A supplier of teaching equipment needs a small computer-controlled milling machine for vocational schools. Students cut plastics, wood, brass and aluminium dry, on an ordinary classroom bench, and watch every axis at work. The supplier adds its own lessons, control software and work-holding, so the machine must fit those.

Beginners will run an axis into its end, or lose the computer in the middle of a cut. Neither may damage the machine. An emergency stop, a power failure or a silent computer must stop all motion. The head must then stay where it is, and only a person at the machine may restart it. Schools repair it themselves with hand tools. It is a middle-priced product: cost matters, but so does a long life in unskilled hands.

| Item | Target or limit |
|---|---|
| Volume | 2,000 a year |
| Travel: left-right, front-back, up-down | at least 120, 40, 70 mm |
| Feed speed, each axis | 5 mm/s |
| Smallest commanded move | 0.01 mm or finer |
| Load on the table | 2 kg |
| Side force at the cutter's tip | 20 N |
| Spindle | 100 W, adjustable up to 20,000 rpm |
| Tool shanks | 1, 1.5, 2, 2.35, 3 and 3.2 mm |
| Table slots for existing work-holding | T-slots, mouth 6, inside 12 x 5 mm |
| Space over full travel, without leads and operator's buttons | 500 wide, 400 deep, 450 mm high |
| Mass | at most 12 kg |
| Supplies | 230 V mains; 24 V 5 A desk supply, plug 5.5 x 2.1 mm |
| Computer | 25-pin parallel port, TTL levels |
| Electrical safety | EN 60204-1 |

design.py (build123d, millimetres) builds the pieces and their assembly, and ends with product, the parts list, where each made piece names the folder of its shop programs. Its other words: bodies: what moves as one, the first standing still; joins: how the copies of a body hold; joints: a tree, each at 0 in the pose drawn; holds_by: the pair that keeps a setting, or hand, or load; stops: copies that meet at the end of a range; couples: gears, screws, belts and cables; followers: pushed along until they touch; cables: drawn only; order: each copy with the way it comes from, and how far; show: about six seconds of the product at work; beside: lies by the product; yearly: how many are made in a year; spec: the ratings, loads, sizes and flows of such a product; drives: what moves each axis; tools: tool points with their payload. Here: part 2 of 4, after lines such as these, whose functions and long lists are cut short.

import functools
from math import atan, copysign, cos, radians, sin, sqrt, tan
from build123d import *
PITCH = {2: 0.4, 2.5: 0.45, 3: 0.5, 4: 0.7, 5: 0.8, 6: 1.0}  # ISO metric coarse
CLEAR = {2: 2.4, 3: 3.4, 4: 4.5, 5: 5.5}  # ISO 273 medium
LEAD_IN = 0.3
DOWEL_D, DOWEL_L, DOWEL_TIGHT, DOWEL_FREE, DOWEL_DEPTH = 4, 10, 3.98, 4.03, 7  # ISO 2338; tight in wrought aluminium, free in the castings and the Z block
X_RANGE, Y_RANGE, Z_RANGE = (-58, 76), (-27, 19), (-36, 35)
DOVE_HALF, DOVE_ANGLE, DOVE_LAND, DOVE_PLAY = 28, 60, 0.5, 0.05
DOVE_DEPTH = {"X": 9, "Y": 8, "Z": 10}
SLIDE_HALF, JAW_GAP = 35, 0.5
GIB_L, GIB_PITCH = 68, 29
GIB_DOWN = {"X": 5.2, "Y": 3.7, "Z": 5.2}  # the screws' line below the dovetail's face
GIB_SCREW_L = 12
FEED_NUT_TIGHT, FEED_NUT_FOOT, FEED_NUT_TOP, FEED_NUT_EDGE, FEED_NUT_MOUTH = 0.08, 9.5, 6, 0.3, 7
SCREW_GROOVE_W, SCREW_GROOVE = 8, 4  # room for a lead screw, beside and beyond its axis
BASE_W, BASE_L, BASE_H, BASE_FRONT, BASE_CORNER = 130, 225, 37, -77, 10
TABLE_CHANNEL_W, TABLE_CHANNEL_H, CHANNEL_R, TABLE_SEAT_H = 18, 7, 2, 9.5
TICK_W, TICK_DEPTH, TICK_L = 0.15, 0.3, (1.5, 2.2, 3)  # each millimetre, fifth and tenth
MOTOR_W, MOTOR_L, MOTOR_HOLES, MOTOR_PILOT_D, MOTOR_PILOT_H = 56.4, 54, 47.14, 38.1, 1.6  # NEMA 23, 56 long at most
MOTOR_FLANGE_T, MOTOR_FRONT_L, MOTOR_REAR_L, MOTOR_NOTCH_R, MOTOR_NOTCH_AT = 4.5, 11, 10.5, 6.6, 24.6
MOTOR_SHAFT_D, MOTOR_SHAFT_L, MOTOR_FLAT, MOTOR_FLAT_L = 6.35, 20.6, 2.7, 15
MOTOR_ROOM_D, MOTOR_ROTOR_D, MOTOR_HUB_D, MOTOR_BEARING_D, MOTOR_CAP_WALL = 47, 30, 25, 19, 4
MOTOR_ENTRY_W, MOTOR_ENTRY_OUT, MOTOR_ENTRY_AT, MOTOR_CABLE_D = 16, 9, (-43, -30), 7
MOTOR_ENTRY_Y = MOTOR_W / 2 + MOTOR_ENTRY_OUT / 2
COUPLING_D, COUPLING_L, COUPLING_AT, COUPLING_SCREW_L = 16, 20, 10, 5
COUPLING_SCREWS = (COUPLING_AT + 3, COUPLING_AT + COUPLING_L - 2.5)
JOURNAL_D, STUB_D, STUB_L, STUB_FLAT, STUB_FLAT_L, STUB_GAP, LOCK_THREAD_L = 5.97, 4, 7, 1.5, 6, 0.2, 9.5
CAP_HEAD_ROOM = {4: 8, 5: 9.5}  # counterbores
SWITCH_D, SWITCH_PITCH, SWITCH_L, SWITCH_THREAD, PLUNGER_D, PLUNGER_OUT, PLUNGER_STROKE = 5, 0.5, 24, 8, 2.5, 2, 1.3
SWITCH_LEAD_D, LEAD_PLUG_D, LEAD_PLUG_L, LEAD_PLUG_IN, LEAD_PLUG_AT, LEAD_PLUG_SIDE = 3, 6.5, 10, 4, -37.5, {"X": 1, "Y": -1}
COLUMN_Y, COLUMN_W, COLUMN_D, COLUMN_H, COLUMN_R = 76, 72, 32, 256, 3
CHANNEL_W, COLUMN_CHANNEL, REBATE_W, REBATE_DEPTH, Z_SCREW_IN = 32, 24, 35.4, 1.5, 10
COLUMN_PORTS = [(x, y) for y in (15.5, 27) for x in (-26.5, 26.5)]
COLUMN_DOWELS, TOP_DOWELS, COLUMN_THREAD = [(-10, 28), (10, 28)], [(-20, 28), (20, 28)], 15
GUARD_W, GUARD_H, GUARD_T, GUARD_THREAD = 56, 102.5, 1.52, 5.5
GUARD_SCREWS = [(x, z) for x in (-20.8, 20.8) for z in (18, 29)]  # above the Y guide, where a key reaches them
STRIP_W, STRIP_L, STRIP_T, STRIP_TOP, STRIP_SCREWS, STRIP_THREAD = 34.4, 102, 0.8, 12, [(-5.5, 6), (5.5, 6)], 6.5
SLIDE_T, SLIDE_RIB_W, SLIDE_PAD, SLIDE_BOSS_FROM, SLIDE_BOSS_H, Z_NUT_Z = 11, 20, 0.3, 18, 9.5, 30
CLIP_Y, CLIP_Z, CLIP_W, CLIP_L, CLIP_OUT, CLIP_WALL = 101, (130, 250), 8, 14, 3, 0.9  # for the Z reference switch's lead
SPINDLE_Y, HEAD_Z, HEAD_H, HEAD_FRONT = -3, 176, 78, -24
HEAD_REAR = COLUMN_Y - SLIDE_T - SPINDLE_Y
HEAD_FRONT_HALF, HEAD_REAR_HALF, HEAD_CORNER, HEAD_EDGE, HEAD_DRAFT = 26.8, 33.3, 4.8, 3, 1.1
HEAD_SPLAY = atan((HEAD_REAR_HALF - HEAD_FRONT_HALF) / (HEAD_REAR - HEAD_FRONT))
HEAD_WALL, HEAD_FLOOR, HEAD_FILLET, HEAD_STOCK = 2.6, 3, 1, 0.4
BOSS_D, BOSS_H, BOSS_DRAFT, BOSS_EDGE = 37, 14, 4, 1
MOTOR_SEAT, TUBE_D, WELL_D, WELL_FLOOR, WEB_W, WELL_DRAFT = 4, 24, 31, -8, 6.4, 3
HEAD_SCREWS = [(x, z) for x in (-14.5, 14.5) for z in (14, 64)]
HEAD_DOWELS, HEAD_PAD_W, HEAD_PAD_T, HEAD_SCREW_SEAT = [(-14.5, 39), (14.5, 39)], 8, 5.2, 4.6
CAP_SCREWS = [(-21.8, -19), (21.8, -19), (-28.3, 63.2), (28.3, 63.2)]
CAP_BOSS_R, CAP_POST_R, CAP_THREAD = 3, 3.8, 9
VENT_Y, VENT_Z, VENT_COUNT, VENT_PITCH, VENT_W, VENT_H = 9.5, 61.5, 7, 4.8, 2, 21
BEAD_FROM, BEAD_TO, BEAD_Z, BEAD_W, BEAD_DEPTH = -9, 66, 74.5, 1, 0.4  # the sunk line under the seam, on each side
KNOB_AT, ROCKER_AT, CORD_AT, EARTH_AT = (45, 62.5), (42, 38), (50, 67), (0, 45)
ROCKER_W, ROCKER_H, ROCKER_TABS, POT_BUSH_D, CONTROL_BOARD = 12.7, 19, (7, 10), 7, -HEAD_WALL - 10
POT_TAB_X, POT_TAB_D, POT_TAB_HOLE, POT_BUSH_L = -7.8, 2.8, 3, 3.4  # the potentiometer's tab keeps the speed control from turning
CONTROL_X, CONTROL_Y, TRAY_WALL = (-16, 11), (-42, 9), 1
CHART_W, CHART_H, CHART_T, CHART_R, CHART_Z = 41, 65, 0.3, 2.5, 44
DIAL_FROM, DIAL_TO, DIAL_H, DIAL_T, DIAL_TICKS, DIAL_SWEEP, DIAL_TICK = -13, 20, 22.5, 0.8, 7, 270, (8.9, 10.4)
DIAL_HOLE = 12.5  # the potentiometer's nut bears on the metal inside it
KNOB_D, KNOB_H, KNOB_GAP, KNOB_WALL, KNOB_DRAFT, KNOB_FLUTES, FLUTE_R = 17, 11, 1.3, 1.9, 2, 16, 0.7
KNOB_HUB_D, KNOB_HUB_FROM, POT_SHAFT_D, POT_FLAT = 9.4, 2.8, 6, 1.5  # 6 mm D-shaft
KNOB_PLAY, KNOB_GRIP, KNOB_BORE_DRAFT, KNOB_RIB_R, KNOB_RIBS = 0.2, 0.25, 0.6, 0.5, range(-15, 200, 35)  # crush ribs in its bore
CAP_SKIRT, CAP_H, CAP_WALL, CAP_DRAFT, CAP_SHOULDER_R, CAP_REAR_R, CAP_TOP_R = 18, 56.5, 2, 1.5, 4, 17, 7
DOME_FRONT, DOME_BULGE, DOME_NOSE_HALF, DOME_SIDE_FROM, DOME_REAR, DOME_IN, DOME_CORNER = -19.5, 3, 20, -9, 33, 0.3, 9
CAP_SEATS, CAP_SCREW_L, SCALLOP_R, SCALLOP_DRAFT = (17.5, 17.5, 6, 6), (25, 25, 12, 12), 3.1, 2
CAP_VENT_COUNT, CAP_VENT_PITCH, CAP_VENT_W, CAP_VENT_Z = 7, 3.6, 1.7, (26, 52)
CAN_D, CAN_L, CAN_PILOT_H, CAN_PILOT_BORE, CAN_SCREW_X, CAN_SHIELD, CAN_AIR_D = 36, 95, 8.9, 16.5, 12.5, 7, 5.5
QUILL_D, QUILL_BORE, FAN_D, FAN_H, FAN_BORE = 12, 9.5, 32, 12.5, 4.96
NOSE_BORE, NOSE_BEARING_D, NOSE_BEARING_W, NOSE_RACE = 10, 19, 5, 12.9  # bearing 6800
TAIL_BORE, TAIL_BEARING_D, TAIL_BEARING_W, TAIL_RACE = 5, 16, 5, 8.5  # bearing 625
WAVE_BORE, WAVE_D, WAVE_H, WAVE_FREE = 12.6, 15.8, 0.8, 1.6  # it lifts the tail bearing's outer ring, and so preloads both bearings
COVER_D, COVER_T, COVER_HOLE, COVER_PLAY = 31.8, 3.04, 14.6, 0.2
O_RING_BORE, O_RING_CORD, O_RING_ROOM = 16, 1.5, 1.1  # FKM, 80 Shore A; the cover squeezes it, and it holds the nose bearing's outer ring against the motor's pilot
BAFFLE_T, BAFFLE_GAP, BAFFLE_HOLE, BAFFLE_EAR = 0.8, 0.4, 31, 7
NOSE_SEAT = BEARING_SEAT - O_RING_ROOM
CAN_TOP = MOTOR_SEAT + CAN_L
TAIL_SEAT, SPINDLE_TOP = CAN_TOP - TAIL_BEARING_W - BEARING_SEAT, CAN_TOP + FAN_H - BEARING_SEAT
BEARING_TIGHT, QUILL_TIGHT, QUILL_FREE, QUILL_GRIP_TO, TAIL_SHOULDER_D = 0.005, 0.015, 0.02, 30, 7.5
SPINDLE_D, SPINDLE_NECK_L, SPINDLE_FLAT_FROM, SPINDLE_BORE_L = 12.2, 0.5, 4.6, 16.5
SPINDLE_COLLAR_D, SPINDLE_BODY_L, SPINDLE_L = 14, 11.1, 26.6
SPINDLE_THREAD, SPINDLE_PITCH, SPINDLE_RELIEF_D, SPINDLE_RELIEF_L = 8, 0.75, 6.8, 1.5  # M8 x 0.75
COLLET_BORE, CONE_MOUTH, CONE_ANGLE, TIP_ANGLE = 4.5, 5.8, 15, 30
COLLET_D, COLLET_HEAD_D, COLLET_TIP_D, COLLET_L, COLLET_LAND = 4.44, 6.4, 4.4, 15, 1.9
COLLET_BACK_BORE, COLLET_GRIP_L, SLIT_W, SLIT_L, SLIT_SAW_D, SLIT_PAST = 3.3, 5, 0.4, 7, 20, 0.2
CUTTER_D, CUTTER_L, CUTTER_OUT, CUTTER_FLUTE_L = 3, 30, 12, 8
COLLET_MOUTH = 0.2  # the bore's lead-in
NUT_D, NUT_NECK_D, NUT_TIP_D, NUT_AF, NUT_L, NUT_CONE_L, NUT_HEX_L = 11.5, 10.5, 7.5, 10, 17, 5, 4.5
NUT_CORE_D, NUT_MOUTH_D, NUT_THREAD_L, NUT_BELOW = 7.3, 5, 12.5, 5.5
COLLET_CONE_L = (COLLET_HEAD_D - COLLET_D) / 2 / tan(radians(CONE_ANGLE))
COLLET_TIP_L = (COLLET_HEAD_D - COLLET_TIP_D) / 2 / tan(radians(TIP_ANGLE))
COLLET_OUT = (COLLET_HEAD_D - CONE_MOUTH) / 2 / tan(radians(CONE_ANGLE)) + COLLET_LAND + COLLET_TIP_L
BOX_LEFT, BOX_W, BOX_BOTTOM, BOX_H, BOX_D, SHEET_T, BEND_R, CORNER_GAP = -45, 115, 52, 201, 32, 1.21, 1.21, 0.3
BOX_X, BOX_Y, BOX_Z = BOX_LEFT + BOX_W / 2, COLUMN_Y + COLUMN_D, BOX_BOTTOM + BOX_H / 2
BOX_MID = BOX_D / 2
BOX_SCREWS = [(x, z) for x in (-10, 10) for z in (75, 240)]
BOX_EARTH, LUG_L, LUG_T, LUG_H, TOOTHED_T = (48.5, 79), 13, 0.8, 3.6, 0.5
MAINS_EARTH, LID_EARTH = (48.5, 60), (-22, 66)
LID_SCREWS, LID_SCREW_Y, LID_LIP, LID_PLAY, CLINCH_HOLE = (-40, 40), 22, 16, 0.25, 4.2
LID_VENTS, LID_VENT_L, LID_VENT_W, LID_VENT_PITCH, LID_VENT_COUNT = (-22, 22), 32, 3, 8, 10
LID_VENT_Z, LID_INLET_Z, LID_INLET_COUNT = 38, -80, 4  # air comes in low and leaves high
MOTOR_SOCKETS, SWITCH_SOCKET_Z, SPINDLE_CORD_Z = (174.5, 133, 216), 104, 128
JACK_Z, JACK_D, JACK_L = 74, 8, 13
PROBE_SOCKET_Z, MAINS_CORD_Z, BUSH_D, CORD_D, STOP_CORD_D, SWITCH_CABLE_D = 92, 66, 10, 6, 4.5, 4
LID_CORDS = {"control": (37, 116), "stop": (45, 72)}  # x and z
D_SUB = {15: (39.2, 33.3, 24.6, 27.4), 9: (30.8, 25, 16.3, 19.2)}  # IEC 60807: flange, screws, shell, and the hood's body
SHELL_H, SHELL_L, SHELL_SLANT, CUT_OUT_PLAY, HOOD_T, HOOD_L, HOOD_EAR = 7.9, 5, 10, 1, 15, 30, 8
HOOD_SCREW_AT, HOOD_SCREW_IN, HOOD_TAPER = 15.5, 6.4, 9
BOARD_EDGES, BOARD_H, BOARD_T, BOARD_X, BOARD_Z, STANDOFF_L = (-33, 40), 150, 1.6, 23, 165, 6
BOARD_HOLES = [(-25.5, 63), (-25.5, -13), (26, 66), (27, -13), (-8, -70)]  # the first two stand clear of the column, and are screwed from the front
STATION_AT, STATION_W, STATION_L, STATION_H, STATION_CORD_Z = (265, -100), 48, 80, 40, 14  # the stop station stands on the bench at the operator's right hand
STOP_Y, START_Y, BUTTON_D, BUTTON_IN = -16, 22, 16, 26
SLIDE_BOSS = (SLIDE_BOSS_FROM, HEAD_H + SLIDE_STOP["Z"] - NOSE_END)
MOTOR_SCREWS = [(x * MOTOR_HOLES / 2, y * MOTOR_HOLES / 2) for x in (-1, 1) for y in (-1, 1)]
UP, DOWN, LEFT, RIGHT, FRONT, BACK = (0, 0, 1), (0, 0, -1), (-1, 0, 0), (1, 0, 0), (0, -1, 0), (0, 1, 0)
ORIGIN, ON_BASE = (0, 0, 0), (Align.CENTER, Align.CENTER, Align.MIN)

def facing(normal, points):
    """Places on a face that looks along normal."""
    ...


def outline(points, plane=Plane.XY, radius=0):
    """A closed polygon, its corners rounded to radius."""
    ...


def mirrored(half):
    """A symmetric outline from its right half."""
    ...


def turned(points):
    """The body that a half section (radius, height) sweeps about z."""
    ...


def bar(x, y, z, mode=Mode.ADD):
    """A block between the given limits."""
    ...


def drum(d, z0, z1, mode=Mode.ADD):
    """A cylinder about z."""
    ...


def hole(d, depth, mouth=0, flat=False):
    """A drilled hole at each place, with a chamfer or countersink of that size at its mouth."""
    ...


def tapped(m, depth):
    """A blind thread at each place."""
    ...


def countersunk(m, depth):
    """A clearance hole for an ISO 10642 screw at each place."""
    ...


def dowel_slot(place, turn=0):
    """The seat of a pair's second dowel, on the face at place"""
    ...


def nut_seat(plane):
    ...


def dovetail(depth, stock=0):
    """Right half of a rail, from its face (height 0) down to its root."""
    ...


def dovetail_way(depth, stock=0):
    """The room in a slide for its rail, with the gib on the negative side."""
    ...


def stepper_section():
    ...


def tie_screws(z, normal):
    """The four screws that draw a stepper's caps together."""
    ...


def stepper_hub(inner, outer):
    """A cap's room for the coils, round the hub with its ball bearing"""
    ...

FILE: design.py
def make_stepper_front_cap():
    with BuildPart() as cap:
        with BuildSketch():
            RectangleRounded(MOTOR_W, MOTOR_W, 4)
            with Locations(*MOTOR_SCREWS):
                Circle(2.5, mode=Mode.SUBTRACT)
        extrude(amount=-MOTOR_FLANGE_T)
        extrude(stepper_section(), -MOTOR_FRONT_L)
        drum(MOTOR_PILOT_D, 0, MOTOR_PILOT_H)
        drum(MOTOR_HUB_D, MOTOR_PILOT_H / 2, MOTOR_PILOT_H, Mode.SUBTRACT)
        stepper_hub(-MOTOR_FRONT_L, 0)
        drum(MOTOR_SHAFT_D + 0.05, -MOTOR_FRONT_L, MOTOR_PILOT_H, Mode.SUBTRACT)
        with Locations(*tie_screws(0, UP)):
            add(turned([(2.3, 0), (3.3, 0), (3.3, -2.5), (2.3, -2.5)]), mode=Mode.SUBTRACT)
    return cap.part


def make_stepper_stator():
    """Laminations with eight wound poles."""
    back, bore = MOTOR_REAR_L - MOTOR_L, MOTOR_ROTOR_D / 2 + 0.2
    with BuildPart() as stator:
        extrude(Pos(0, 0, back) * stepper_section(), -back - MOTOR_FRONT_L)
        drum(MOTOR_ROOM_D, back, 0, Mode.SUBTRACT)
        with PolarLocations(0, 8):
            bar((bore, MOTOR_ROOM_D / 2 + 1), (-2, 2), (back, -MOTOR_FRONT_L))
            bar((bore, bore + 1.5), (-5, 5), (back, -MOTOR_FRONT_L))
            bar((bore + 2, MOTOR_ROOM_D / 2 - 1.5), (-5.5, 5.5), (back - MOTOR_CAP_WALL, MOTOR_CAP_WALL - MOTOR_FRONT_L))
    return stator.part


def make_stepper_rear_cap():
    inner = MOTOR_REAR_L - MOTOR_L
    with BuildPart() as cap:
        extrude(Pos(0, 0, -MOTOR_L) * stepper_section(), MOTOR_REAR_L)
        chamfer(cap.edges().group_by(Axis.Z)[0], 0.6)
        stepper_hub(inner, -MOTOR_L)
        drum(MOTOR_SHAFT_D + 0.05, 2 - MOTOR_L, inner, Mode.SUBTRACT)
        with Locations(*tie_screws(-MOTOR_L, DOWN)):
            hole(2.6, 1)
    return cap.part


def make_stepper_entry():
    """The moulded terminal cover, where the cable goes in; each side has a socket for a reference switch's plug."""
    back, front = MOTOR_ENTRY_AT
    with BuildPart() as entry:
        bar((-MOTOR_ENTRY_W / 2, MOTOR_ENTRY_W / 2), (MOTOR_W / 2, MOTOR_W / 2 + MOTOR_ENTRY_OUT), MOTOR_ENTRY_AT)
        fillet(entry.edges().group_by(Axis.Y)[-1], 2.5)
        with Locations((0, MOTOR_ENTRY_Y, front)):
            hole(MOTOR_CABLE_D + 0.2, front - back - 1.5, flat=True)
        with Locations((0, MOTOR_ENTRY_Y, LEAD_PLUG_AT)):
            Cylinder(SWITCH_D / 2, MOTOR_ENTRY_W, rotation=(0, 90, 0), mode=Mode.SUBTRACT)
    return entry.part


def make_reference_plug():
    """Keyed two-pin plug with a screw sleeve"""
    with BuildPart() as plug:
        drum(LEAD_PLUG_D, 0, LEAD_PLUG_L)
        chamfer(plug.edges().sort_by(Axis.Z)[-1], 1)
        drum(SWITCH_D, -LEAD_PLUG_IN, 0)
        drum(SWITCH_LEAD_D, LEAD_PLUG_L / 2, LEAD_PLUG_L, Mode.SUBTRACT)
    return plug.part


def make_stepper_rotor():
    """Two pole cups with the magnet between them, on the flatted shaft"""
    back, middle = MOTOR_REAR_L - MOTOR_L, (MOTOR_REAR_L - MOTOR_L - MOTOR_FRONT_L) / 2
    with BuildPart() as rotor:
        drum(MOTOR_SHAFT_D, 2.5 - MOTOR_L, MOTOR_SHAFT_L)
        drum(9, back - 0.45, 0.45 - MOTOR_FRONT_L)
        drum(MOTOR_ROTOR_D - 4, middle - 1, middle + 1)
        drum(MOTOR_ROTOR_D, back + 1, middle - 1)
        drum(MOTOR_ROTOR_D, middle + 1, -MOTOR_FRONT_L - 1)
        bar((-MOTOR_SHAFT_D, MOTOR_SHAFT_D), (MOTOR_FLAT, MOTOR_SHAFT_D), (MOTOR_SHAFT_L - MOTOR_FLAT_L, MOTOR_SHAFT_L), Mode.SUBTRACT)
    return rotor.part


def make_coupling():
    """Slit aluminium coupling"""
    end = COUPLING_AT + COUPLING_L
    with BuildPart() as coupling:
        drum(COUPLING_D, COUPLING_AT, end)
        chamfer(coupling.edges().filter_by(GeomType.CIRCLE), LEAD_IN)
        drum(MOTOR_SHAFT_D + 0.02, COUPLING_AT, end - STUB_L, Mode.SUBTRACT)
        drum(MOTOR_SHAFT_D + 0.5, COUPLING_AT + STUB_L, end - STUB_L, Mode.SUBTRACT)
        drum(STUB_D + 0.02, COUPLING_AT, end, Mode.SUBTRACT)
        for k in range(4):
            with Locations(Pos(0, 0, COUPLING_AT + STUB_L + 1.7 * k) * Rot(0, 0, 90 * k)):
                bar((-COUPLING_D / 4, COUPLING_D), (-COUPLING_D, COUPLING_D), (0, 0.5), Mode.SUBTRACT)
        with Locations(*facing(BACK, [(0, COUPLING_D / 2, along) for along in COUPLING_SCREWS])):
            hole(3, COUPLING_D / 2, flat=True)
    return coupling.part


def make_reference_switch():
    """Threaded barrel; its front is at z = 0"""
    with BuildPart() as barrel:
        drum(SWITCH_D, -SWITCH_L, 0)
        drum(PLUNGER_D + 0.06, -1, 0, Mode.SUBTRACT)
        drum(PLUNGER_D + 0.86, -5 - PLUNGER_STROKE, -1, Mode.SUBTRACT)
    return barrel.part


def make_switch_plunger():
    with BuildPart() as plunger:
        drum(PLUNGER_D, -1, PLUNGER_OUT)
        chamfer(plunger.edges().sort_by(Axis.Z)[-1], 0.5)
        drum(PLUNGER_D + 0.8, -5, -1)
    return plunger.part


# ================================================================ column and Z slide
def column_section(stock=0):
    """The extruded profile without its ports; y runs back from the dovetail's face."""
    edge, root = COLUMN_W / 2, DOVE_DEPTH["Z"]
    half = [(CHANNEL_W / 2, COLUMN_CHANNEL), (CHANNEL_W / 2, REBATE_DEPTH), (REBATE_W / 2, REBATE_DEPTH), (REBATE_W / 2, -stock),
            *((u, -v) for u, v in dovetail(root, stock)), (edge, root), (edge, COLUMN_D)]
    with BuildSketch() as sketch:
        Polygon(*mirrored(half), align=None)
        fillet(sketch.vertices().group_by(Axis.X)[0] + sketch.vertices().group_by(Axis.X)[-1], COLUMN_R)
        fillet([v for v in sketch.vertices() if abs(v.Y - COLUMN_CHANNEL) < 0.01], CHANNEL_R)
    return sketch.sketch


def make_column():
    with BuildPart() as column:
        extrude(column_section(), COLUMN_H)
        with Locations(*COLUMN_PORTS):
            drum(5 - PITCH[5], 0, COLUMN_H, Mode.SUBTRACT)
            drum(5, 0, COLUMN_THREAD, Mode.SUBTRACT)
        with Locations(*COLUMN_PORTS[:2]):
            drum(5, COLUMN_H - COLUMN_THREAD, COLUMN_H, Mode.SUBTRACT)
        with Locations(*facing(DOWN, [(x, y, 0) for x, y in COLUMN_DOWELS]), *facing(UP, [(x, y, COLUMN_H) for x, y in TOP_DOWELS])):
            hole(DOWEL_TIGHT, DOWEL_DEPTH, LEAD_IN)
        with Locations(*facing(FRONT, [(x, 0, z) for x, z in GUARD_SCREWS])):
            tapped(3, GUARD_THREAD)
        with Locations(*facing(BACK, [(x, COLUMN_D, z - BASE_H) for x, z in BOX_SCREWS])):
            hole(4, COLUMN_D - COLUMN_CHANNEL, flat=True)
    return column.part


def slide_seat():
    """The floor of the Z nut's seat."""
    return nut_seat(Plane((0, Z_SCREW_IN - FEED_NUT_FOOT, Z_NUT_Z), UP, BACK))


def make_z_slide():
    """Its origin is on the column's face, at the slide's lower end. The boss round the nut stops on the Z block's nose."""
    with BuildPart() as slide:
        bar((-SLIDE_HALF, SLIDE_HALF), (-SLIDE_T, DOVE_DEPTH["Z"] - JAW_GAP), (0, HEAD_H))
        extrude(outline([(u, -v) for u, v in dovetail_way(DOVE_DEPTH["Z"])]), HEAD_H, UP, mode=Mode.SUBTRACT)
        bar((-SLIDE_RIB_W / 2, SLIDE_RIB_W / 2), (-1, SLIDE_PAD), (0, HEAD_H))
        bar((-SLIDE_RIB_W / 2, SLIDE_RIB_W / 2), (0, SLIDE_BOSS_H), SLIDE_BOSS)
        bar((-SCREW_GROOVE_W / 2, SCREW_GROOVE_W / 2), (Z_SCREW_IN - SCREW_GROOVE, Z_SCREW_IN), SLIDE_BOSS, Mode.SUBTRACT)
        extrude(slide_seat(), FEED_NUT_FOOT, mode=Mode.SUBTRACT)
        with Locations(*facing(BACK, [(x, -DOVE_PLAY, z) for x, z in HEAD_SCREWS])):
            hole(CAP_HEAD_ROOM[4], HEAD_SCREW_SEAT - DOVE_PLAY, flat=True)
            hole(CLEAR[4], SLIDE_T)
        with Locations(*facing(FRONT, [(x, -SLIDE_T, z) for x, z in HEAD_DOWELS])):
            hole(DOWEL_TIGHT, SLIDE_T, LEAD_IN)
        with Locations(*facing(BACK, [(x, SLIDE_PAD, z) for x, z in STRIP_SCREWS])):
            tapped(3, STRIP_THREAD)
        with Locations(*facing(LEFT, [(-SLIDE_HALF, GIB_DOWN["Z"], HEAD_H / 2 + k * GIB_PITCH) for k in (-1, 0, 1)])):
            hole(3, GIB_SCREW_L, flat=True)
    return slide.part


def make_chip_guard():
    """Closes the channel's lower part; its upper edge stops the slide."""
    with BuildPart() as guard:
        with BuildSketch():
            with Locations((0, HEAD_Z + Z_RANGE[0] - BASE_H - GUARD_H / 2)):
                RectangleRounded(GUARD_W, GUARD_H, 1)
            with Locations(*GUARD_SCREWS):
                Circle(CLEAR[3] / 2, mode=Mode.SUBTRACT)
        extrude(amount=GUARD_T)
    return guard.part


def make_cover_strip():
    """Hangs from the slide and runs down behind the guard."""
    with BuildPart() as strip:
        with BuildSketch():
            with Locations((0, STRIP_TOP - STRIP_L / 2)):
                RectangleRounded(STRIP_W, STRIP_L, 2)
            with Locations(*STRIP_SCREWS):
                Circle(CLEAR[3] / 2, mode=Mode.SUBTRACT)
        extrude(amount=STRIP_T)
    return strip.part


def make_lead_clip():
    """Self-adhesive; its origin is on the face that sticks"""
    bore = SWITCH_CABLE_D / 2 + 0.1
    with BuildPart() as clip:
        Box(CLIP_W, CLIP_L, CLIP_WALL, align=ON_BASE)
        with BuildSketch(Plane.XZ):
            with Locations((0, CLIP_OUT)):
                Circle(bore + CLIP_WALL - 0.1)
                Circle(bore, mode=Mode.SUBTRACT)
                Rectangle(bore, CLIP_OUT, align=(Align.CENTER, Align.MIN), mode=Mode.SUBTRACT)
        extrude(amount=CLIP_L / 4, both=True)
    return clip.part


# ================================================================ head
def head_half(y, inset=0):
    """Half of the head's width at the seam."""
    return HEAD_FRONT_HALF + (y - HEAD_FRONT) * tan(HEAD_SPLAY) - inset / cos(HEAD_SPLAY)


def head_plan(inset, rear, corner, plane):
    front = HEAD_FRONT + inset
    return outline(mirrored([(head_half(front, inset), front), (head_half(rear, inset), rear)]), plane, corner)


def head_side(side, y, z):
    """A plane on the head's right (1) or left (-1) wall, its y upward."""
    lean = radians(HEAD_DRAFT)
    normal = (side * cos(HEAD_SPLAY) * cos(lean), -sin(HEAD_SPLAY) * cos(lean), -sin(lean))
    return Plane((side * head_half(y, (HEAD_H - z) * tan(lean)), y, z), (sin(HEAD_SPLAY), side * cos(HEAD_SPLAY), 0), normal)


SEAM_DOWN = Plane((0, 0, HEAD_H), LEFT, DOWN)


@functools.cache
def head_skin(stock=0):
    """The housing's outside, with its boss."""
    with BuildPart() as skin:
        extrude(head_plan(0, HEAD_REAR + 2 * HEAD_CORNER, HEAD_CORNER, SEAM_DOWN), HEAD_H, taper=HEAD_DRAFT)
        fillet(skin.edges().group_by(Axis.Z)[0], HEAD_EDGE)
        split(bisect_by=Plane.XZ.offset(-HEAD_REAR - stock), keep=Keep.TOP)
        with BuildSketch(Plane(ORIGIN, z_dir=DOWN)):
            Circle(BOSS_D / 2)
        extrude(amount=BOSS_H, taper=BOSS_DRAFT)
        fillet(skin.edges().group_by(Axis.Z)[0], BOSS_EDGE / 2)
    return skin.part


@functools.cache
def head_room(stock=0):
    """The housing's inside, less its bosses and pads"""
    depth, lean, well = HEAD_H - HEAD_FLOOR, tan(radians(HEAD_DRAFT)), tan(radians(WELL_DRAFT))
    seat, deep = MOTOR_SEAT + stock, HEAD_FLOOR - WELL_FLOOR
    with BuildPart() as wells:
        add(turned([(TUBE_D / 2 + deep * well, WELL_FLOOR), (WELL_D / 2 - deep * well, WELL_FLOOR), (WELL_D / 2, HEAD_FLOOR), (WELL_D / 2 + 0.1, seat), (TUBE_D / 2, seat)]))
        extrude(outline(mirrored([(WEB_W / 2 + deep * well, WELL_FLOOR), (WEB_W / 2, seat)]), Plane.YZ), WELL_D, both=True, mode=Mode.SUBTRACT)
    with BuildPart() as room:
        extrude(head_plan(HEAD_WALL, HEAD_REAR - HEAD_WALL, HEAD_CORNER - 1.5, SEAM_DOWN), depth, taper=HEAD_DRAFT)
        fillet(room.edges().group_by(Axis.Z)[0], HEAD_FILLET)
        posts = [((x + copysign(CAP_BOSS_R, x), y + copysign(CAP_BOSS_R, y)), 4 * CAP_BOSS_R, 4 * CAP_BOSS_R, CAP_BOSS_R) for x, y in CAP_SCREWS]
        pads = [((x, HEAD_REAR), HEAD_PAD_W, 2 * HEAD_PAD_T, 1.5) for x, _ in HEAD_DOWELS]
        for centre, width, length, corner in posts + pads:
            for z, grow in ((0, HEAD_H * lean), (HEAD_H + 1, 0)):
                with BuildSketch(Plane.XY.offset(z)):
                    with Locations(centre):
                        RectangleRounded(width + 2 * grow, length + 2 * grow, corner + grow)
            loft(ruled=True, mode=Mode.SUBTRACT)
        add(turned([(0, 0), (CAN_D / 2, 0), (CAN_D / 2 - 0.5, seat), (0, seat)]), mode=Mode.SUBTRACT)
        add(wells.part)
    return room.part


def head_windows(side):
    """The vents and the sunk line in one wall, and the switch's window in the left one, which the die's slides form."""
    with BuildPart() as windows:
        with BuildSketch(Plane.YZ.offset(side * (HEAD_FRONT_HALF - 2 * HEAD_WALL))):
            with Locations((VENT_Y, VENT_Z)):
                with GridLocations(VENT_PITCH, 0, VENT_COUNT, 1):
                    SlotOverall(VENT_H, VENT_W, rotation=90)
            if side < 0:
                with Locations(ROCKER_AT):
                    RectangleRounded(ROCKER_W + 0.5, ROCKER_H + 0.3, 0.5)
        extrude(amount=side * HEAD_FRONT_HALF)
        with BuildSketch(head_side(side, (BEAD_FROM + BEAD_TO) / 2, BEAD_Z).offset(-BEAD_DEPTH)):
            SlotOverall(BEAD_TO - BEAD_FROM, BEAD_W)
        extrude(amount=2 * BEAD_DEPTH, taper=-20)
    return windows.part


def head_slot():
    x, z = HEAD_DOWELS[1]
    return dowel_slot(Location(Plane((x, HEAD_REAR, z), RIGHT, BACK)))


def head_wall_holes():
    """For the potentiometer's bush and tab, and for the cord's bushing."""
    knob = head_side(1, *KNOB_AT)
    return [(knob, POT_BUSH_D + 0.2), (knob.shift_origin(knob.from_local_coords((POT_TAB_X, 0))), POT_TAB_HOLE), (head_side(-1, *CORD_AT), BUSH_D)]


def make_head_housing():
    with BuildPart() as head:
        add(head_skin())
        add(head_room(), mode=Mode.SUBTRACT)
        for side in (-1, 1):
            add(head_windows(side), mode=Mode.SUBTRACT)
        with Locations(*facing(DOWN, [(0, 0, -BOSS_H)])):
            hole(COVER_D + COVER_PLAY, BOSS_H + NOSE_SEAT, flat=True)
        with Locations((0, 0, MOTOR_SEAT)):
            hole(NOSE_BEARING_D, MOTOR_SEAT - NOSE_SEAT, LEAD_IN, flat=True)
        with Locations(*[(x, 0, MOTOR_SEAT) for x in (-CAN_SCREW_X, CAN_SCREW_X)]):
            hole(CLEAR[3], BOSS_H + MOTOR_SEAT, flat=True)
        with Locations((*EARTH_AT, HEAD_FLOOR)):
            hole(CLEAR[4], HEAD_FLOOR)
        with Locations(*[(x, y, HEAD_H) for x, y in CAP_SCREWS]):
            tapped(3, CAP_THREAD)
        with Locations(*facing(BACK, [(x, HEAD_REAR, z) for x, z in HEAD_SCREWS])):
            hole(4, 2 * HEAD_PAD_T, flat=True)
        with Locations(*facing(BACK, [(HEAD_DOWELS[0][0], HEAD_REAR, HEAD_DOWELS[0][1])])):
            hole(DOWEL_FREE, 2 * HEAD_PAD_T, LEAD_IN, flat=True)
        extrude(head_slot(), -2 * HEAD_PAD_T, mode=Mode.SUBTRACT)
        for wall, d in head_wall_holes():
            with Locations(wall.offset(1)):
                hole(d, HEAD_WALL + 2, flat=True)
    return head.part


def dome_plan(inset, plane=Plane.XY):
    with BuildSketch(plane) as plan:
        side = [(head_half(y, DOME_IN), y) for y in (DOME_SIDE_FROM, DOME_REAR)]
        with BuildLine():
            Polyline(mirrored([(DOME_NOSE_HALF, DOME_FRONT), *side]))
            ThreePointArc((-DOME_NOSE_HALF, DOME_FRONT), (0, DOME_FRONT - DOME_BULGE), (DOME_NOSE_HALF, DOME_FRONT))
        make_face()
        fillet(plan.vertices(), DOME_CORNER)
        if inset:
            offset(amount=-inset)
    return plan.sketch


def cap_body(wall):
    """The cap's outside, or with a wall its inside: a skirt that rounds off behind, and a dome over the motor. Its origin is on the seam."""
    start = Plane.XY.offset(-1 if wall else 0)
    rise = -start.origin.Z
    with BuildPart() as skirt:
        extrude(head_plan(wall, HEAD_REAR - wall, HEAD_CORNER - wall, start), CAP_SKIRT - wall + rise, taper=CAP_DRAFT)
        fillet(skirt.edges().group_by(Axis.Z)[-1], CAP_SHOULDER_R - wall)
        with BuildSketch(Plane.YZ):
            with Locations((HEAD_REAR - CAP_REAR_R + 0.2, CAP_SKIRT - CAP_REAR_R + 0.2)):
                Rectangle(2 * CAP_REAR_R, 2 * CAP_REAR_R, align=Align.MIN)
                Circle(CAP_REAR_R - wall, mode=Mode.SUBTRACT)
        extrude(amount=2 * HEAD_REAR_HALF, both=True, mode=Mode.SUBTRACT)
    with BuildPart() as dome:
        extrude(dome_plan(wall, start), CAP_H - wall + rise, taper=CAP_DRAFT)
        fillet(dome.edges().group_by(Axis.Z)[-1], CAP_TOP_R - wall)
        add(skirt.part)
    return dome.part


def scallop(seat, wall=0):
    """The hollow over a cap screw, or with a wall the post under it."""
    if not wall:
        return turned([(0, seat), (SCALLOP_R, seat), (SCALLOP_R + CAP_H * tan(radians(SCALLOP_DRAFT)), seat + CAP_H), (0, seat + CAP_H)])
    lean, floor = tan(radians(SCALLOP_DRAFT)), seat - wall
    return turned([(0, 0), (CAP_POST_R, 0), (CAP_POST_R + floor * lean, floor - 1), (SCALLOP_R + wall, floor), (SCALLOP_R + wall + CAP_H * lean, floor + CAP_H), (0, floor + CAP_H)])


@functools.cache
def cap_skin():
    with BuildPart() as skin:
        add(cap_body(0))
        for at, seat in zip(CAP_SCREWS, CAP_SEATS):
            with Locations(at):
                add(scallop(seat), mode=Mode.SUBTRACT)
    return skin.part


@functools.cache
def cap_room():
    with BuildPart() as room:
        add(cap_body(CAP_WALL))
        for at, seat in zip(CAP_SCREWS, CAP_SEATS):
            with Locations(at):
                add(scallop(seat, CAP_WALL), mode=Mode.SUBTRACT)
                add(turned([(0, -1), (CLEAR[3] / 2 + 0.2, -1), (CLEAR[3] / 2, seat), (0, seat)]))
    return room.part


def cap_vents():
    with BuildPart() as vents:
        with BuildSketch(Plane.XZ.offset(-DOME_FRONT / 2)):
            with Locations((0, sum(CAP_VENT_Z) / 2)):
                with GridLocations(CAP_VENT_PITCH, 0, CAP_VENT_COUNT, 1):
                    SlotOverall(CAP_VENT_Z[1] - CAP_VENT_Z[0], CAP_VENT_W, rotation=90)
        extrude(amount=-HEAD_FRONT)
    return vents.part


def make_head_cap():
    with BuildPart() as cap:
        add(cap_skin())
        add(cap_room(), mode=Mode.SUBTRACT)
        add(cap_vents(), mode=Mode.SUBTRACT)
    return cap.part


def make_baffle():
    """Closes the dome round the motor, so that the fan draws through the side vents and blows out through the cap's"""
    level = CAN_TOP + BAFFLE_T - HEAD_H
    with BuildPart() as baffle:
        with BuildSketch():
            add(dome_plan(CAP_WALL + BAFFLE_GAP + (level + 1) * tan(radians(CAP_DRAFT))))
            with Locations(*CAP_SCREWS[:2]):
                Circle(SCALLOP_R + CAP_WALL + BAFFLE_GAP + (level - CAP_SEATS[0] + CAP_WALL) * tan(radians(SCALLOP_DRAFT)), mode=Mode.SUBTRACT)
            Circle(BAFFLE_HOLE / 2, mode=Mode.SUBTRACT)
            with PolarLocations(CAN_SCREW_X + BAFFLE_EAR / 4, 2):
                SlotCenterToCenter(BAFFLE_EAR / 2, BAFFLE_EAR)
            with PolarLocations(CAN_SCREW_X, 2):
                Circle(CLEAR[3] / 2, mode=Mode.SUBTRACT)
        extrude(amount=BAFFLE_T)
    return baffle.part


def make_speed_chart():
    """Self-adhesive film."""
    with BuildPart() as chart:
        with BuildSketch():
            RectangleRounded(CHART_W, CHART_H, CHART_R)
        extrude(amount=CHART_T)
    return chart.part


def dial_angles():
    return [90 + DIAL_SWEEP * (0.5 - k / (DIAL_TICKS - 1)) for k in range(DIAL_TICKS)]


def make_dial_plate():
    """Self-adhesive."""
    with BuildPart() as dial:
        with BuildSketch():
            with Locations(((DIAL_FROM + DIAL_TO) / 2, 0)):
                RectangleRounded(DIAL_TO - DIAL_FROM, DIAL_H, 1.5)
            Circle(DIAL_HOLE / 2, mode=Mode.SUBTRACT)
        extrude(amount=DIAL_T)
        with Locations(*[Rot(0, 0, angle) for angle in dial_angles()]):
            bar(DIAL_TICK, (-TICK_W / 2, TICK_W / 2), (DIAL_T - TICK_DEPTH, DIAL_T), Mode.SUBTRACT)
    return dial.part


def knob_room():
    """The hollow over the potentiometer's nut, and the seat on its flatted shaft"""
    roof, lean, rim = KNOB_H - KNOB_WALL, tan(radians(KNOB_DRAFT)), KNOB_D / 2 - KNOB_WALL
    with BuildPart() as room:
        add(turned([(0, 0), (rim, 0), (rim - roof * lean, roof), (KNOB_HUB_D / 2 + 0.2, roof), (KNOB_HUB_D / 2, KNOB_HUB_FROM), (0, KNOB_HUB_FROM)]))
        with BuildSketch(Plane.XY.offset(KNOB_HUB_FROM)):
            Circle((POT_SHAFT_D + KNOB_PLAY) / 2)
            with Locations(*[Rot(0, 0, angle) * Pos((POT_SHAFT_D - KNOB_GRIP) / 2 + KNOB_RIB_R, 0) for angle in KNOB_RIBS]):
                Circle(KNOB_RIB_R, mode=Mode.SUBTRACT)
            with Locations((0, -POT_FLAT - KNOB_PLAY / 4 - POT_SHAFT_D / 2)):
                Rectangle(KNOB_HUB_D, POT_SHAFT_D, mode=Mode.SUBTRACT)
        extrude(amount=roof - KNOB_HUB_FROM, taper=KNOB_BORE_DRAFT)
    return room.part


def make_speed_knob():
    lean = tan(radians(KNOB_DRAFT))
    with BuildPart() as knob:
        Cone(KNOB_D / 2, KNOB_D / 2 - KNOB_H * lean, KNOB_H, align=ON_BASE)
        chamfer(knob.edges().sort_by(Axis.Z)[-1], 0.6)
        with PolarLocations(KNOB_D / 2 + 0.2, KNOB_FLUTES):
            add(turned([(0, 2), (FLUTE_R, 2), (FLUTE_R + KNOB_H * lean, KNOB_H), (0, KNOB_H)]), mode=Mode.SUBTRACT)
        bar((-0.4, 0.4), (2, KNOB_D / 2 - 2), (KNOB_H - 0.4, KNOB_H), Mode.SUBTRACT)
        add(knob_room(), mode=Mode.SUBTRACT)
    return knob.part

def make_speed_control():
    """Triac board with rectifier, choke and filter on the back of its potentiometer; z = 0 is the wall's outer face"""
    board = CONTROL_BOARD
    with BuildPart() as control:
        drum(POT_BUSH_D, -HEAD_WALL, POT_BUSH_L)
        drum(11, -HEAD_WALL - 1, -HEAD_WALL)
        drum(16, board, -HEAD_WALL - 1)
        with Locations((POT_TAB_X, 0)):
            drum(POT_TAB_D, -HEAD_WALL - 2, -0.4)
        bar(CONTROL_X, CONTROL_Y, (board - BOARD_T, board))
        bar((-13, -3), (-28, -12), (board, board + 4.5))
        bar((0, 9), (-24, -14), (board, board + 4))
        bar((-13, 5), (-40, -33), (board, board + 7))
        bar((-14, 8), (-4, 4), (board - BOARD_T - 8, board - BOARD_T))
        drum(POT_SHAFT_D + 0.06, -HEAD_WALL - 3, POT_BUSH_L, Mode.SUBTRACT)
        drum(12, -HEAD_WALL - 6, -HEAD_WALL - 3, Mode.SUBTRACT)
    return control.part


def make_control_tray():
    """Insulates the speed control's board from the housing's walls"""
    floor, rim = -HEAD_WALL - 1, CONTROL_BOARD - BOARD_T - 2
    with BuildPart() as tray:
        bar(*((low - TRAY_WALL, high + TRAY_WALL) for low, high in (CONTROL_X, CONTROL_Y)), (rim, floor))
        bar(CONTROL_X, CONTROL_Y, (rim, floor - TRAY_WALL), Mode.SUBTRACT)
        drum(16, rim, floor, Mode.SUBTRACT)
        with Locations((POT_TAB_X, 0)):
            drum(POT_TAB_HOLE, rim, floor, Mode.SUBTRACT)
    return tray.part


def make_control_shaft():
    end = KNOB_GAP + KNOB_H - KNOB_WALL
    with BuildPart() as shaft:
        drum(POT_SHAFT_D, -HEAD_WALL - 4, end)
        drum(11.9, -HEAD_WALL - 5.97, -HEAD_WALL - 3.03)
        bar((-POT_SHAFT_D, POT_SHAFT_D), (-POT_SHAFT_D, -POT_FLAT), (KNOB_GAP + KNOB_HUB_FROM - 0.5, end), Mode.SUBTRACT)
    return shaft.part


def make_rocker_switch():
    """Two poles; it snaps into its window"""
    with BuildPart() as rocker:
        bar((-ROCKER_W / 2, ROCKER_W / 2), (-ROCKER_H / 2, ROCKER_H / 2), (-11, 0))
        bar((-7.5, 7.5), (-10.5, 10.5), (0, 2))
        extrude(outline([(-8.3, 2), (8.3, 2), (8.3, 5), (0, 3), (-8.3, 3)], Plane.YZ), 5, both=True)
        extrude(outline(mirrored([(ROCKER_H / 2 + 0.7, -HEAD_WALL - 0.05), (ROCKER_H / 2 - 0.1, -8)]), Plane.YZ), 3, both=True)
        with GridLocations(*ROCKER_TABS, 2, 2):
            bar((-0.4, 0.4), (-2.4, 2.4), (-17, -11))
    return rocker.part


def make_cord_bushing(panel, cord=CORD_D):
    """Nylon strain relief: it snaps into the panel and grips the cord"""
    r = BUSH_D / 2 - 0.03
    with BuildPart() as bushing:
        revolve(outline([(cord / 2, 3), (r + 0.8, 3), (r + 1.5, 2), (r + 1.5, 0), (r, 0), (r, -panel - 0.03), (r + 0.5, -panel - 0.03), (r - 0.5, -panel - 4), (cord / 2, -panel - 4)], Plane.XZ), Axis.Z)
    return bushing.part


def make_earth_lug():
    """Crimped ring terminal"""
    with BuildPart() as lug:
        drum(8, 0, LUG_T)
        bar((0, 8), (-2, 2), (0, LUG_T))
        bar((7, LUG_L), (-2, 2), (0, LUG_H))
        drum(4.3, 0, LUG_T, Mode.SUBTRACT)
    return lug.part


# ================================================================ spindle
ARMATURE, COMMUTATOR_D = (18, 63), 16  # the stack, above the motor's face


def make_magnet_can():
    """Steel can with its two magnets and the brush gear. Its pilot backs the nose bearing, and its rear shield seats the tail bearing"""
    with BuildPart() as can:
        drum(CAN_D, 0, CAN_L)
        drum(NOSE_BEARING_D - 0.03, -CAN_PILOT_H, 0)
        drum(CAN_D - 3, CAN_SHIELD, CAN_L - CAN_SHIELD, Mode.SUBTRACT)
        with BuildSketch(Plane.XY.offset(ARMATURE[0] - 2)):
            Circle(CAN_D / 2 - 1)
            Circle(CAN_D / 2 - 5.5, mode=Mode.SUBTRACT)
            Rectangle(CAN_D, 10, mode=Mode.SUBTRACT)
        extrude(amount=ARMATURE[1] - ARMATURE[0] + 4)
        with PolarLocations(0, 2):
            bar((COMMUTATOR_D / 2 + 0.05, CAN_D / 2 - 1), (-2.5, 2.5), (CAN_L - 19, CAN_L - 13))
            bar((CAN_D / 2 - 1, CAN_D / 2 + 3), (-4, 4), (CAN_L - 20, CAN_L - 12))
            bar((-7, 7), (CAN_D / 2 - 5, CAN_D), (CAN_SHIELD + 1, CAN_SHIELD + 7), Mode.SUBTRACT)
        for start in (45, 225):
            with PolarLocations(CAN_SCREW_X, 3, start, 135):
                drum(CAN_AIR_D, CAN_L - CAN_SHIELD, CAN_L, Mode.SUBTRACT)
        drum(CAN_PILOT_BORE, -CAN_PILOT_H, 0, Mode.SUBTRACT)
        drum(WAVE_BORE, 0, CAN_L, Mode.SUBTRACT)
        drum(TAIL_BEARING_D + 0.01, CAN_L - TAIL_BEARING_W - WAVE_H, CAN_L, Mode.SUBTRACT)
        with PolarLocations(CAN_SCREW_X, 2):
            drum(3, 0, CAN_SHIELD, Mode.SUBTRACT)
            drum(3, CAN_L - CAN_SHIELD, CAN_L, Mode.SUBTRACT)
    return can.part


def make_armature():
    """Wound stack and commutator on a quill, which is pressed down onto the nose bearing's inner ring"""
    low, high = ARMATURE
    with BuildPart() as armature:
        drum(QUILL_D, -CAN_PILOT_H, CAN_L - CAN_SHIELD - 1)
        drum(CAN_D - 12, low, high)
        drum(CAN_D - 16, low - 8, high + 8)
        drum(COMMUTATOR_D, high + 8, CAN_L - 10)
        drum(QUILL_BORE, -CAN_PILOT_H, CAN_L, Mode.SUBTRACT)
    return armature.part


def make_fan():
    """Its hub lies on the tail bearing's inner ring"""
    with BuildPart() as fan:
        drum(TAIL_SHOULDER_D + 0.5, 0, FAN_H)
        drum(FAN_D, FAN_H - 1.5, FAN_H)
        with PolarLocations(0, 8):
            bar((TAIL_SHOULDER_D / 2, FAN_D / 2 - 0.5), (-0.5, 0.5), (3, FAN_H - 1))
        drum(FAN_BORE, 0, FAN_H, Mode.SUBTRACT)
    return fan.part


def shaft_profile(stock=0):
    """The spindle's journals and the armature's seat, from its top down to the shoulder under the nose bearing, which is its origin."""
    tail, free, tight, journal = (d / 2 + stock for d in (TAIL_BORE + BEARING_TIGHT, QUILL_BORE - QUILL_FREE, QUILL_BORE + QUILL_TIGHT, NOSE_BORE + BEARING_TIGHT))
    return [(tail - LEAD_IN, SPINDLE_TOP), (tail, SPINDLE_TOP - LEAD_IN), (tail, TAIL_SEAT), (TAIL_SHOULDER_D / 2, TAIL_SEAT), (free, TAIL_SEAT - 2), (free, QUILL_GRIP_TO + 1),
            (tight, QUILL_GRIP_TO), (tight, NOSE_BEARING_W), (journal, NOSE_BEARING_W - 0.5), (journal, 0), (SPINDLE_D / 2, 0), (SPINDLE_D / 2, -SPINDLE_NECK_L)]


def nose_profile():
    """The spindle's collar and thread, down to its tip."""
    collar, relief = SPINDLE_COLLAR_D / 2, -SPINDLE_BODY_L - SPINDLE_RELIEF_L
    return [(collar, -SPINDLE_NECK_L), (collar, LEAD_IN - SPINDLE_BODY_L), (collar - LEAD_IN, -SPINDLE_BODY_L), (SPINDLE_RELIEF_D / 2, -SPINDLE_BODY_L),
            (SPINDLE_RELIEF_D / 2, relief), (SPINDLE_THREAD / 2, relief), (SPINDLE_THREAD / 2, 0.5 - SPINDLE_L), (SPINDLE_THREAD / 2 - 0.5, -SPINDLE_L)]


SPINDLE_CONE_L = (CONE_MOUTH - COLLET_BORE) / 2 / tan(radians(CONE_ANGLE))


def make_spindle_shaft():
    """One piece from the collet's cone to the fan: it is the motor's shaft too. Its collar has two flats for the spanner."""
    with BuildPart() as spindle:
        revolve(outline([(0, SPINDLE_TOP), *shaft_profile(), *nose_profile(), (0, -SPINDLE_L)], Plane.XZ), Axis.Z)
        with Locations(*facing(DOWN, [(0, 0, -SPINDLE_L)])):
            hole(COLLET_BORE, SPINDLE_BORE_L)
        with Locations((0, 0, -SPINDLE_L)):
            Cone(CONE_MOUTH / 2, COLLET_BORE / 2, SPINDLE_CONE_L, align=ON_BASE, mode=Mode.SUBTRACT)
        with PolarLocations(0, 2):
            bar((-SPINDLE_COLLAR_D, SPINDLE_COLLAR_D), (NUT_AF / 2, SPINDLE_COLLAR_D), (-SPINDLE_L, -SPINDLE_FLAT_FROM), Mode.SUBTRACT)
    return spindle.part


def make_nose_cover():
    """Holds the O-ring under the nose bearing's outer ring, and keeps chips from the bearing"""
    with BuildPart() as cover:
        drum(COVER_D, 0, COVER_T)
        drum(COVER_HOLE, 0, COVER_T, Mode.SUBTRACT)
        with Locations(*[(x, 0, COVER_T) for x in (-CAN_SCREW_X, CAN_SCREW_X)]):
            countersunk(3, COVER_T)
    return cover.part


def make_o_ring():
    """Drawn at its free size"""
    with BuildPart() as ring:
        Torus((O_RING_BORE + O_RING_CORD) / 2, O_RING_CORD / 2)
    return ring.part


def collet_profile():
    """Outside of a collet, from its tip up."""
    land = COLLET_TIP_L + COLLET_LAND
    return [(COLLET_TIP_D / 2, 0), (COLLET_HEAD_D / 2, COLLET_TIP_L), (COLLET_HEAD_D / 2, land), (COLLET_D / 2, land + COLLET_CONE_L), (COLLET_D / 2, COLLET_L)]


def make_collet(bore):
    """Its bore is ground true to its cone, and the nut closes it. Three slits, each with the run-out of its saw"""
    with BuildPart() as collet:
        revolve(outline([*collet_profile(), (COLLET_BACK_BORE / 2, COLLET_L), (COLLET_BACK_BORE / 2, COLLET_GRIP_L), (bore / 2, COLLET_GRIP_L),
                         (bore / 2, COLLET_MOUTH), (bore / 2 + COLLET_MOUTH, 0)], Plane.XZ), Axis.Z)
        with BuildSketch(Plane.XZ) as cut:
            with Locations((SLIT_SAW_D / 2 + SLIT_PAST, 0)):
                SlotCenterToCenter(2 * SLIT_L, SLIT_SAW_D, rotation=90)
        slit = extrude(amount=SLIT_W / 2, both=True, mode=Mode.PRIVATE)
        with PolarLocations(0, 3):
            add(slit, mode=Mode.SUBTRACT)
    return collet.part


def collet_nut_profile():
    """Outside of the nut, from its tip up."""
    neck = NUT_CONE_L + NUT_HEX_L
    return [(NUT_TIP_D / 2, 0), (NUT_D / 2, NUT_CONE_L), (NUT_D / 2, neck), (NUT_NECK_D / 2, neck + 0.5), (NUT_NECK_D / 2, NUT_L - LEAD_IN), (NUT_NECK_D / 2 - LEAD_IN, NUT_L)]


def collet_nut_cone():
    """The cone that closes the collet, from the thread's core down to the mouth."""
    height = lambda d: NUT_BELOW - COLLET_OUT + (d - COLLET_TIP_D) / 2 / tan(radians(TIP_ANGLE))
    return [(NUT_CORE_D / 2, height(NUT_CORE_D)), (NUT_MOUTH_D / 2, height(NUT_MOUTH_D)), (NUT_MOUTH_D / 2, 0)]


def make_collet_nut():
    with BuildPart() as nut:
        revolve(outline([*collet_nut_profile(), (SPINDLE_THREAD / 2, NUT_L), (SPINDLE_THREAD / 2, NUT_L - NUT_THREAD_L), (NUT_CORE_D / 2, NUT_L - NUT_THREAD_L), *collet_nut_cone()], Plane.XZ), Axis.Z)
        with BuildSketch():
            Circle(NUT_D)
            RegularPolygon(NUT_AF / 2, 6, major_radius=False, mode=Mode.SUBTRACT)
        extrude(amount=NUT_CONE_L + NUT_HEX_L + 0.5, mode=Mode.SUBTRACT)
    return nut.part


def make_cutter():
    """Right-hand two-flute carbide slot drill, its tip at z = 0, its edges relieved; the flutes' helix is drawn straight"""
    with BuildPart() as cutter:
        drum(CUTTER_D, 0, CUTTER_L)
        with PolarLocations(0, 2):
            bar((0.3, CUTTER_D), (-CUTTER_D, 0), (0, CUTTER_FLUTE_L), Mode.SUBTRACT)
            with Locations(Rot(15, 0, 0)):
                bar((0, CUTTER_D), (0, CUTTER_D), (-1, 0), Mode.SUBTRACT)
    return cutter.part


# ================================================================ driver box; from the middle of its front face
def d_shape(length, height, radius):
    """A D-sub shell's outline, its long side toward +y."""
    slant = height / 2 * tan(radians(SHELL_SLANT))
    return outline(mirrored([(length / 2 + slant / 2, height / 2), (length / 2 - 1.5 * slant, -height / 2)]), radius=radius)


def box_wall(side, z):
    """A plane on the right (1) or left (-1) wall at height z above the bench, its y toward the operator."""
    return Plane((side * BOX_W / 2, BOX_MID, z - BOX_Z), (0, 0, side), (side, 0, 0))


SOCKETS = [*((1, z, 15) for z in MOTOR_SOCKETS), (-1, SWITCH_SOCKET_Z, 9), (1, PROBE_SOCKET_Z, 9)]
WALL_HOLES = [(1, MAINS_CORD_Z, BUSH_D), (-1, SPINDLE_CORD_Z, BUSH_D), (-1, JACK_Z, JACK_D + 0.2)]
STANDOFFS = [(BOARD_X - x, BOARD_Z + y) for x, y in BOARD_HOLES]
FRONT_HOLES = [*((x, z, CLEAR[4]) for x, z in (*BOX_SCREWS, BOX_EARTH, MAINS_EARTH)), *((x, z, CLINCH_HOLE) for x, z in STANDOFFS)]
BEND = BEND_R + SHEET_T


def channel(width, height, plane):
    """The section of a sheet that is bent to a U, open toward +y."""
    with BuildSketch(plane) as sketch:
        with Locations((0, height)):
            RectangleRounded(width, 2 * height, BEND)
            RectangleRounded(width - 2 * SHEET_T, 2 * (height - SHEET_T), BEND_R, mode=Mode.SUBTRACT)
        with Locations((0, 2 * height)):
            Rectangle(2 * width, 2 * height, mode=Mode.SUBTRACT)
    return sketch.sketch


def socket_cut_out(pins):
    with BuildSketch() as sketch:
        add(d_shape(D_SUB[pins][2] + 2 * CUT_OUT_PLAY, SHELL_H + 2 * CUT_OUT_PLAY, 2.5))
        with GridLocations(D_SUB[pins][1], 0, 2, 1):
            Circle(1.6)
    return sketch.sketch


def make_driver_box():
    across = Plane(ORIGIN, DOWN, RIGHT)
    with BuildPart() as box:
        extrude(channel(BOX_W, BOX_D, Plane.XY), BOX_H / 2 - BEND, both=True)
        extrude(channel(BOX_H, BOX_D, across), BOX_W / 2 - BEND, both=True)
        for side in (-1, 1):  # the side walls reach past their bends and close the corners
            bar((side * BOX_W / 2, side * (BOX_W / 2 - SHEET_T)), (BEND + SHEET_T, BOX_D), (-BOX_H / 2, BOX_H / 2))
        for side, z, pins in SOCKETS:
            extrude(box_wall(side, z) * socket_cut_out(pins), 2 * SHEET_T, both=True, mode=Mode.SUBTRACT)
        for side, z, d in WALL_HOLES:
            with Locations(box_wall(side, z)):
                hole(d, SHEET_T, flat=True)
        for x, z, d in FRONT_HOLES:
            with Locations(*facing(FRONT, [(x - BOX_X, 0, z - BOX_Z)])):
                hole(d, SHEET_T, flat=True)
        for end in (-1, 1):
            with Locations(*facing((0, 0, end), [(x, LID_SCREW_Y, end * BOX_H / 2) for x in LID_SCREWS])):
                hole(CLEAR[3], SHEET_T, flat=True)
    return box.part


LID_W, LID_H = BOX_W - 2 * (SHEET_T + CORNER_GAP), BOX_H - 2 * (SHEET_T + LID_PLAY)
LID_HOLES = [(BOX_X - x, z - BOX_Z, d) for (x, z), d in (*((at, BUSH_D) for at in LID_CORDS.values()), (LID_EARTH, CLEAR[4]))]


def lid_vents():
    banks = [*((x, LID_VENT_Z, LID_VENT_COUNT) for x in LID_VENTS), (0, LID_INLET_Z, LID_INLET_COUNT)]
    return [(x, z + (k - (count - 1) / 2) * LID_VENT_PITCH) for x, z, count in banks for k in range(count)]


def make_box_lid():
    """Its origin is in the middle of its outer face, and its lips point along +y"""
    with BuildPart() as lid:
        extrude(channel(LID_H, LID_LIP, Plane(ORIGIN, DOWN, RIGHT)), LID_W / 2, both=True)
        with BuildSketch(Plane.XZ):
            with Locations(*lid_vents()):
                SlotOverall(LID_VENT_L, LID_VENT_W)
            for x, z, d in LID_HOLES:
                with Locations((x, z)):
                    Circle(d / 2)
        extrude(amount=-SHEET_T, mode=Mode.SUBTRACT)
        for end in (-1, 1):
            with Locations(*facing((0, 0, end), [(x, BOX_D - LID_SCREW_Y, end * LID_H / 2) for x in LID_SCREWS])):
                hole(CLINCH_HOLE, SHEET_T, flat=True)
    return lid.part


def make_driver_board():
    """The bare board for three stepper drivers, the logic's regulator, the fuses, the holding relay with its watchdog, the spindle's relay, and the one that senses its mains"""
    with BuildPart() as board:
        with BuildSketch():
            with Locations((sum(BOARD_EDGES) / 2, 0)):
                Rectangle(BOARD_EDGES[1] - BOARD_EDGES[0], BOARD_H)
            with Locations(*BOARD_HOLES):
                Circle(1.6, mode=Mode.SUBTRACT)
        extrude(amount=BOARD_T)
    return board.part


def make_socket(pins):
    """D-sub panel socket with threaded inserts; z = 0 is the wall's outer face."""
    flange, screws, shell, _ = D_SUB[pins]
    with BuildPart() as socket:
        with BuildSketch(Plane.XY.offset(-SHEET_T)):
            RectangleRounded(flange, 12.5, 1)
        extrude(amount=-1)
        extrude(Pos(0, 0, -SHEET_T) * d_shape(shell, SHELL_H, 2), SHEET_T + SHELL_L - 0.2)
        extrude(Pos(0, 0, -SHEET_T) * d_shape(shell + 2, SHELL_H + 2, 2), -5)
        bar((2 - shell / 2, shell / 2 - 2), (-2, 2), (-SHEET_T - 8, -SHEET_T))
        with GridLocations(screws, 0, 2, 1):
            drum(5, -SHEET_T - 5, -SHEET_T)
            drum(3, -SHEET_T - 5, -SHEET_T, Mode.SUBTRACT)
    return socket.part


def make_jack_post():
    """With the metric thread, M3."""
    with BuildPart() as post:
        with BuildSketch():
            RegularPolygon(2.5, 6, major_radius=False, rotation=30)
        extrude(amount=SHELL_L)
        drum(3, -6, 0)
        drum(3, 0.4, SHELL_L, Mode.SUBTRACT)
    return post.part


def make_plug_shell(pins):
    with BuildPart() as plug:
        extrude(Pos(0, 0, 0.3) * d_shape(D_SUB[pins][2] + 1.1, SHELL_H + 1.1, 2.5), SHELL_L + 4)
        extrude(d_shape(D_SUB[pins][2] + 0.04, SHELL_H + 0.04, 2), SHELL_L, mode=Mode.SUBTRACT)
    return plug.part


def hood_screws(pins):
    return [(side * (D_SUB[pins][3] / 2 - HOOD_SCREW_IN + (pins == 9) * 2), SHELL_L + HOOD_SCREW_AT) for side in (-1, 1)]


def make_plug_hood(pins):
    flange, screws, shell, body = D_SUB[pins]
    end = SHELL_L + HOOD_L
    with BuildPart() as hood:
        extrude(outline(mirrored([(body / 2, SHELL_L), (body / 2, end - HOOD_TAPER), (body / 2 - HOOD_TAPER / 2, end)]), Plane.XZ, 1), HOOD_T / 2, both=True)
        chamfer(hood.edges().group_by(Axis.Y)[0] + hood.edges().group_by(Axis.Y)[-1], 0.8)
        with BuildSketch(Plane.XY.offset(SHELL_L)):
            RectangleRounded(flange, HOOD_T - 1, 2)
        extrude(amount=HOOD_EAR)
        extrude(Pos(0, 0, 0.3) * d_shape(shell + 1.1, SHELL_H + 1.1, 2.5), SHELL_L + 4, mode=Mode.SUBTRACT)
        with Locations((0, 0, end)):
            hole((MOTOR_CABLE_D if pins == 15 else SWITCH_CABLE_D) + 0.2, HOOD_L - 10, flat=True)
        with GridLocations(screws, 0, 2, 1):
            drum(3.2, SHELL_L, end, Mode.SUBTRACT)
        with Locations(*facing(BACK, [(x, HOOD_T / 2, z) for x, z in hood_screws(pins)])):
            hole(4.4, 2, flat=True)
            hole(2, HOOD_T - 1, flat=True)
    return hood.part


def make_stop_station():
    """Bench case for the two buttons, with a cord grip at its rear"""
    with BuildPart() as case:
        with BuildSketch():
            RectangleRounded(STATION_W, STATION_L, 5)
        extrude(amount=STATION_H)
        fillet(case.edges().group_by(Axis.Z)[-1], 2)
        with Locations((0, STOP_Y, STATION_H), (0, START_Y, STATION_H)):
            hole(BUTTON_D, BUTTON_IN, flat=True)
        with Locations(*facing(BACK, [(0, STATION_L / 2, STATION_CORD_Z)])):
            drum(BUSH_D + 2, 0, 6)
            drum(STOP_CORD_D, -8, 6, Mode.SUBTRACT)
    return case.part


def make_stop_button():
    """Latching mushroom button"""
    with BuildPart() as button:
        revolve(outline([(0, -BUTTON_IN), (BUTTON_D / 2, -BUTTON_IN), (BUTTON_D / 2, 0), (10.5, 0), (10.5, 5), (7, 6), (7, 11), (14, 12), (14, 17), (9, 20), (0, 21)], Plane.XZ), Axis.Z)
    return button.part


def make_start_button():
    """Flush in its collar"""
    with BuildPart() as button:
        revolve(outline([(0, -BUTTON_IN), (BUTTON_D / 2, -BUTTON_IN), (BUTTON_D / 2, 0), (10.5, 0), (10, 6), (8, 6), (8, 5), (0, 5)], Plane.XZ), Axis.Z)
    return button.part


def make_mains_plug():
    """CEE 7/7, flat on one side, with the cord along +z"""
    with BuildPart() as plug:
        revolve(outline([(0, -45), (18, -45), (18, -27), (12, -20), (6, 0), (CORD_D / 2, 0), (CORD_D / 2, -10), (0, -10)], Plane.XZ), Axis.Z)
        bar((-20, 20), (-20, -16), (-50, 0), Mode.SUBTRACT)
        with GridLocations(19, 0, 2, 1):
            drum(4.8, -64, -45)
    return plug.part


def make_supply_jack():
    """Panel socket for a desk supply's 5.5 x 2.1 plug"""
    with BuildPart() as jack:
        revolve(outline([(0, -JACK_L), (3.25, -JACK_L), (3.25, -8), (JACK_D / 2, -8), (JACK_D / 2, 0), (5, 0), (5, 2), (2.8, 2), (2.8, -8), (1, -8), (1, 0), (0, 0)], Plane.XZ), Axis.Z)
    return jack.part
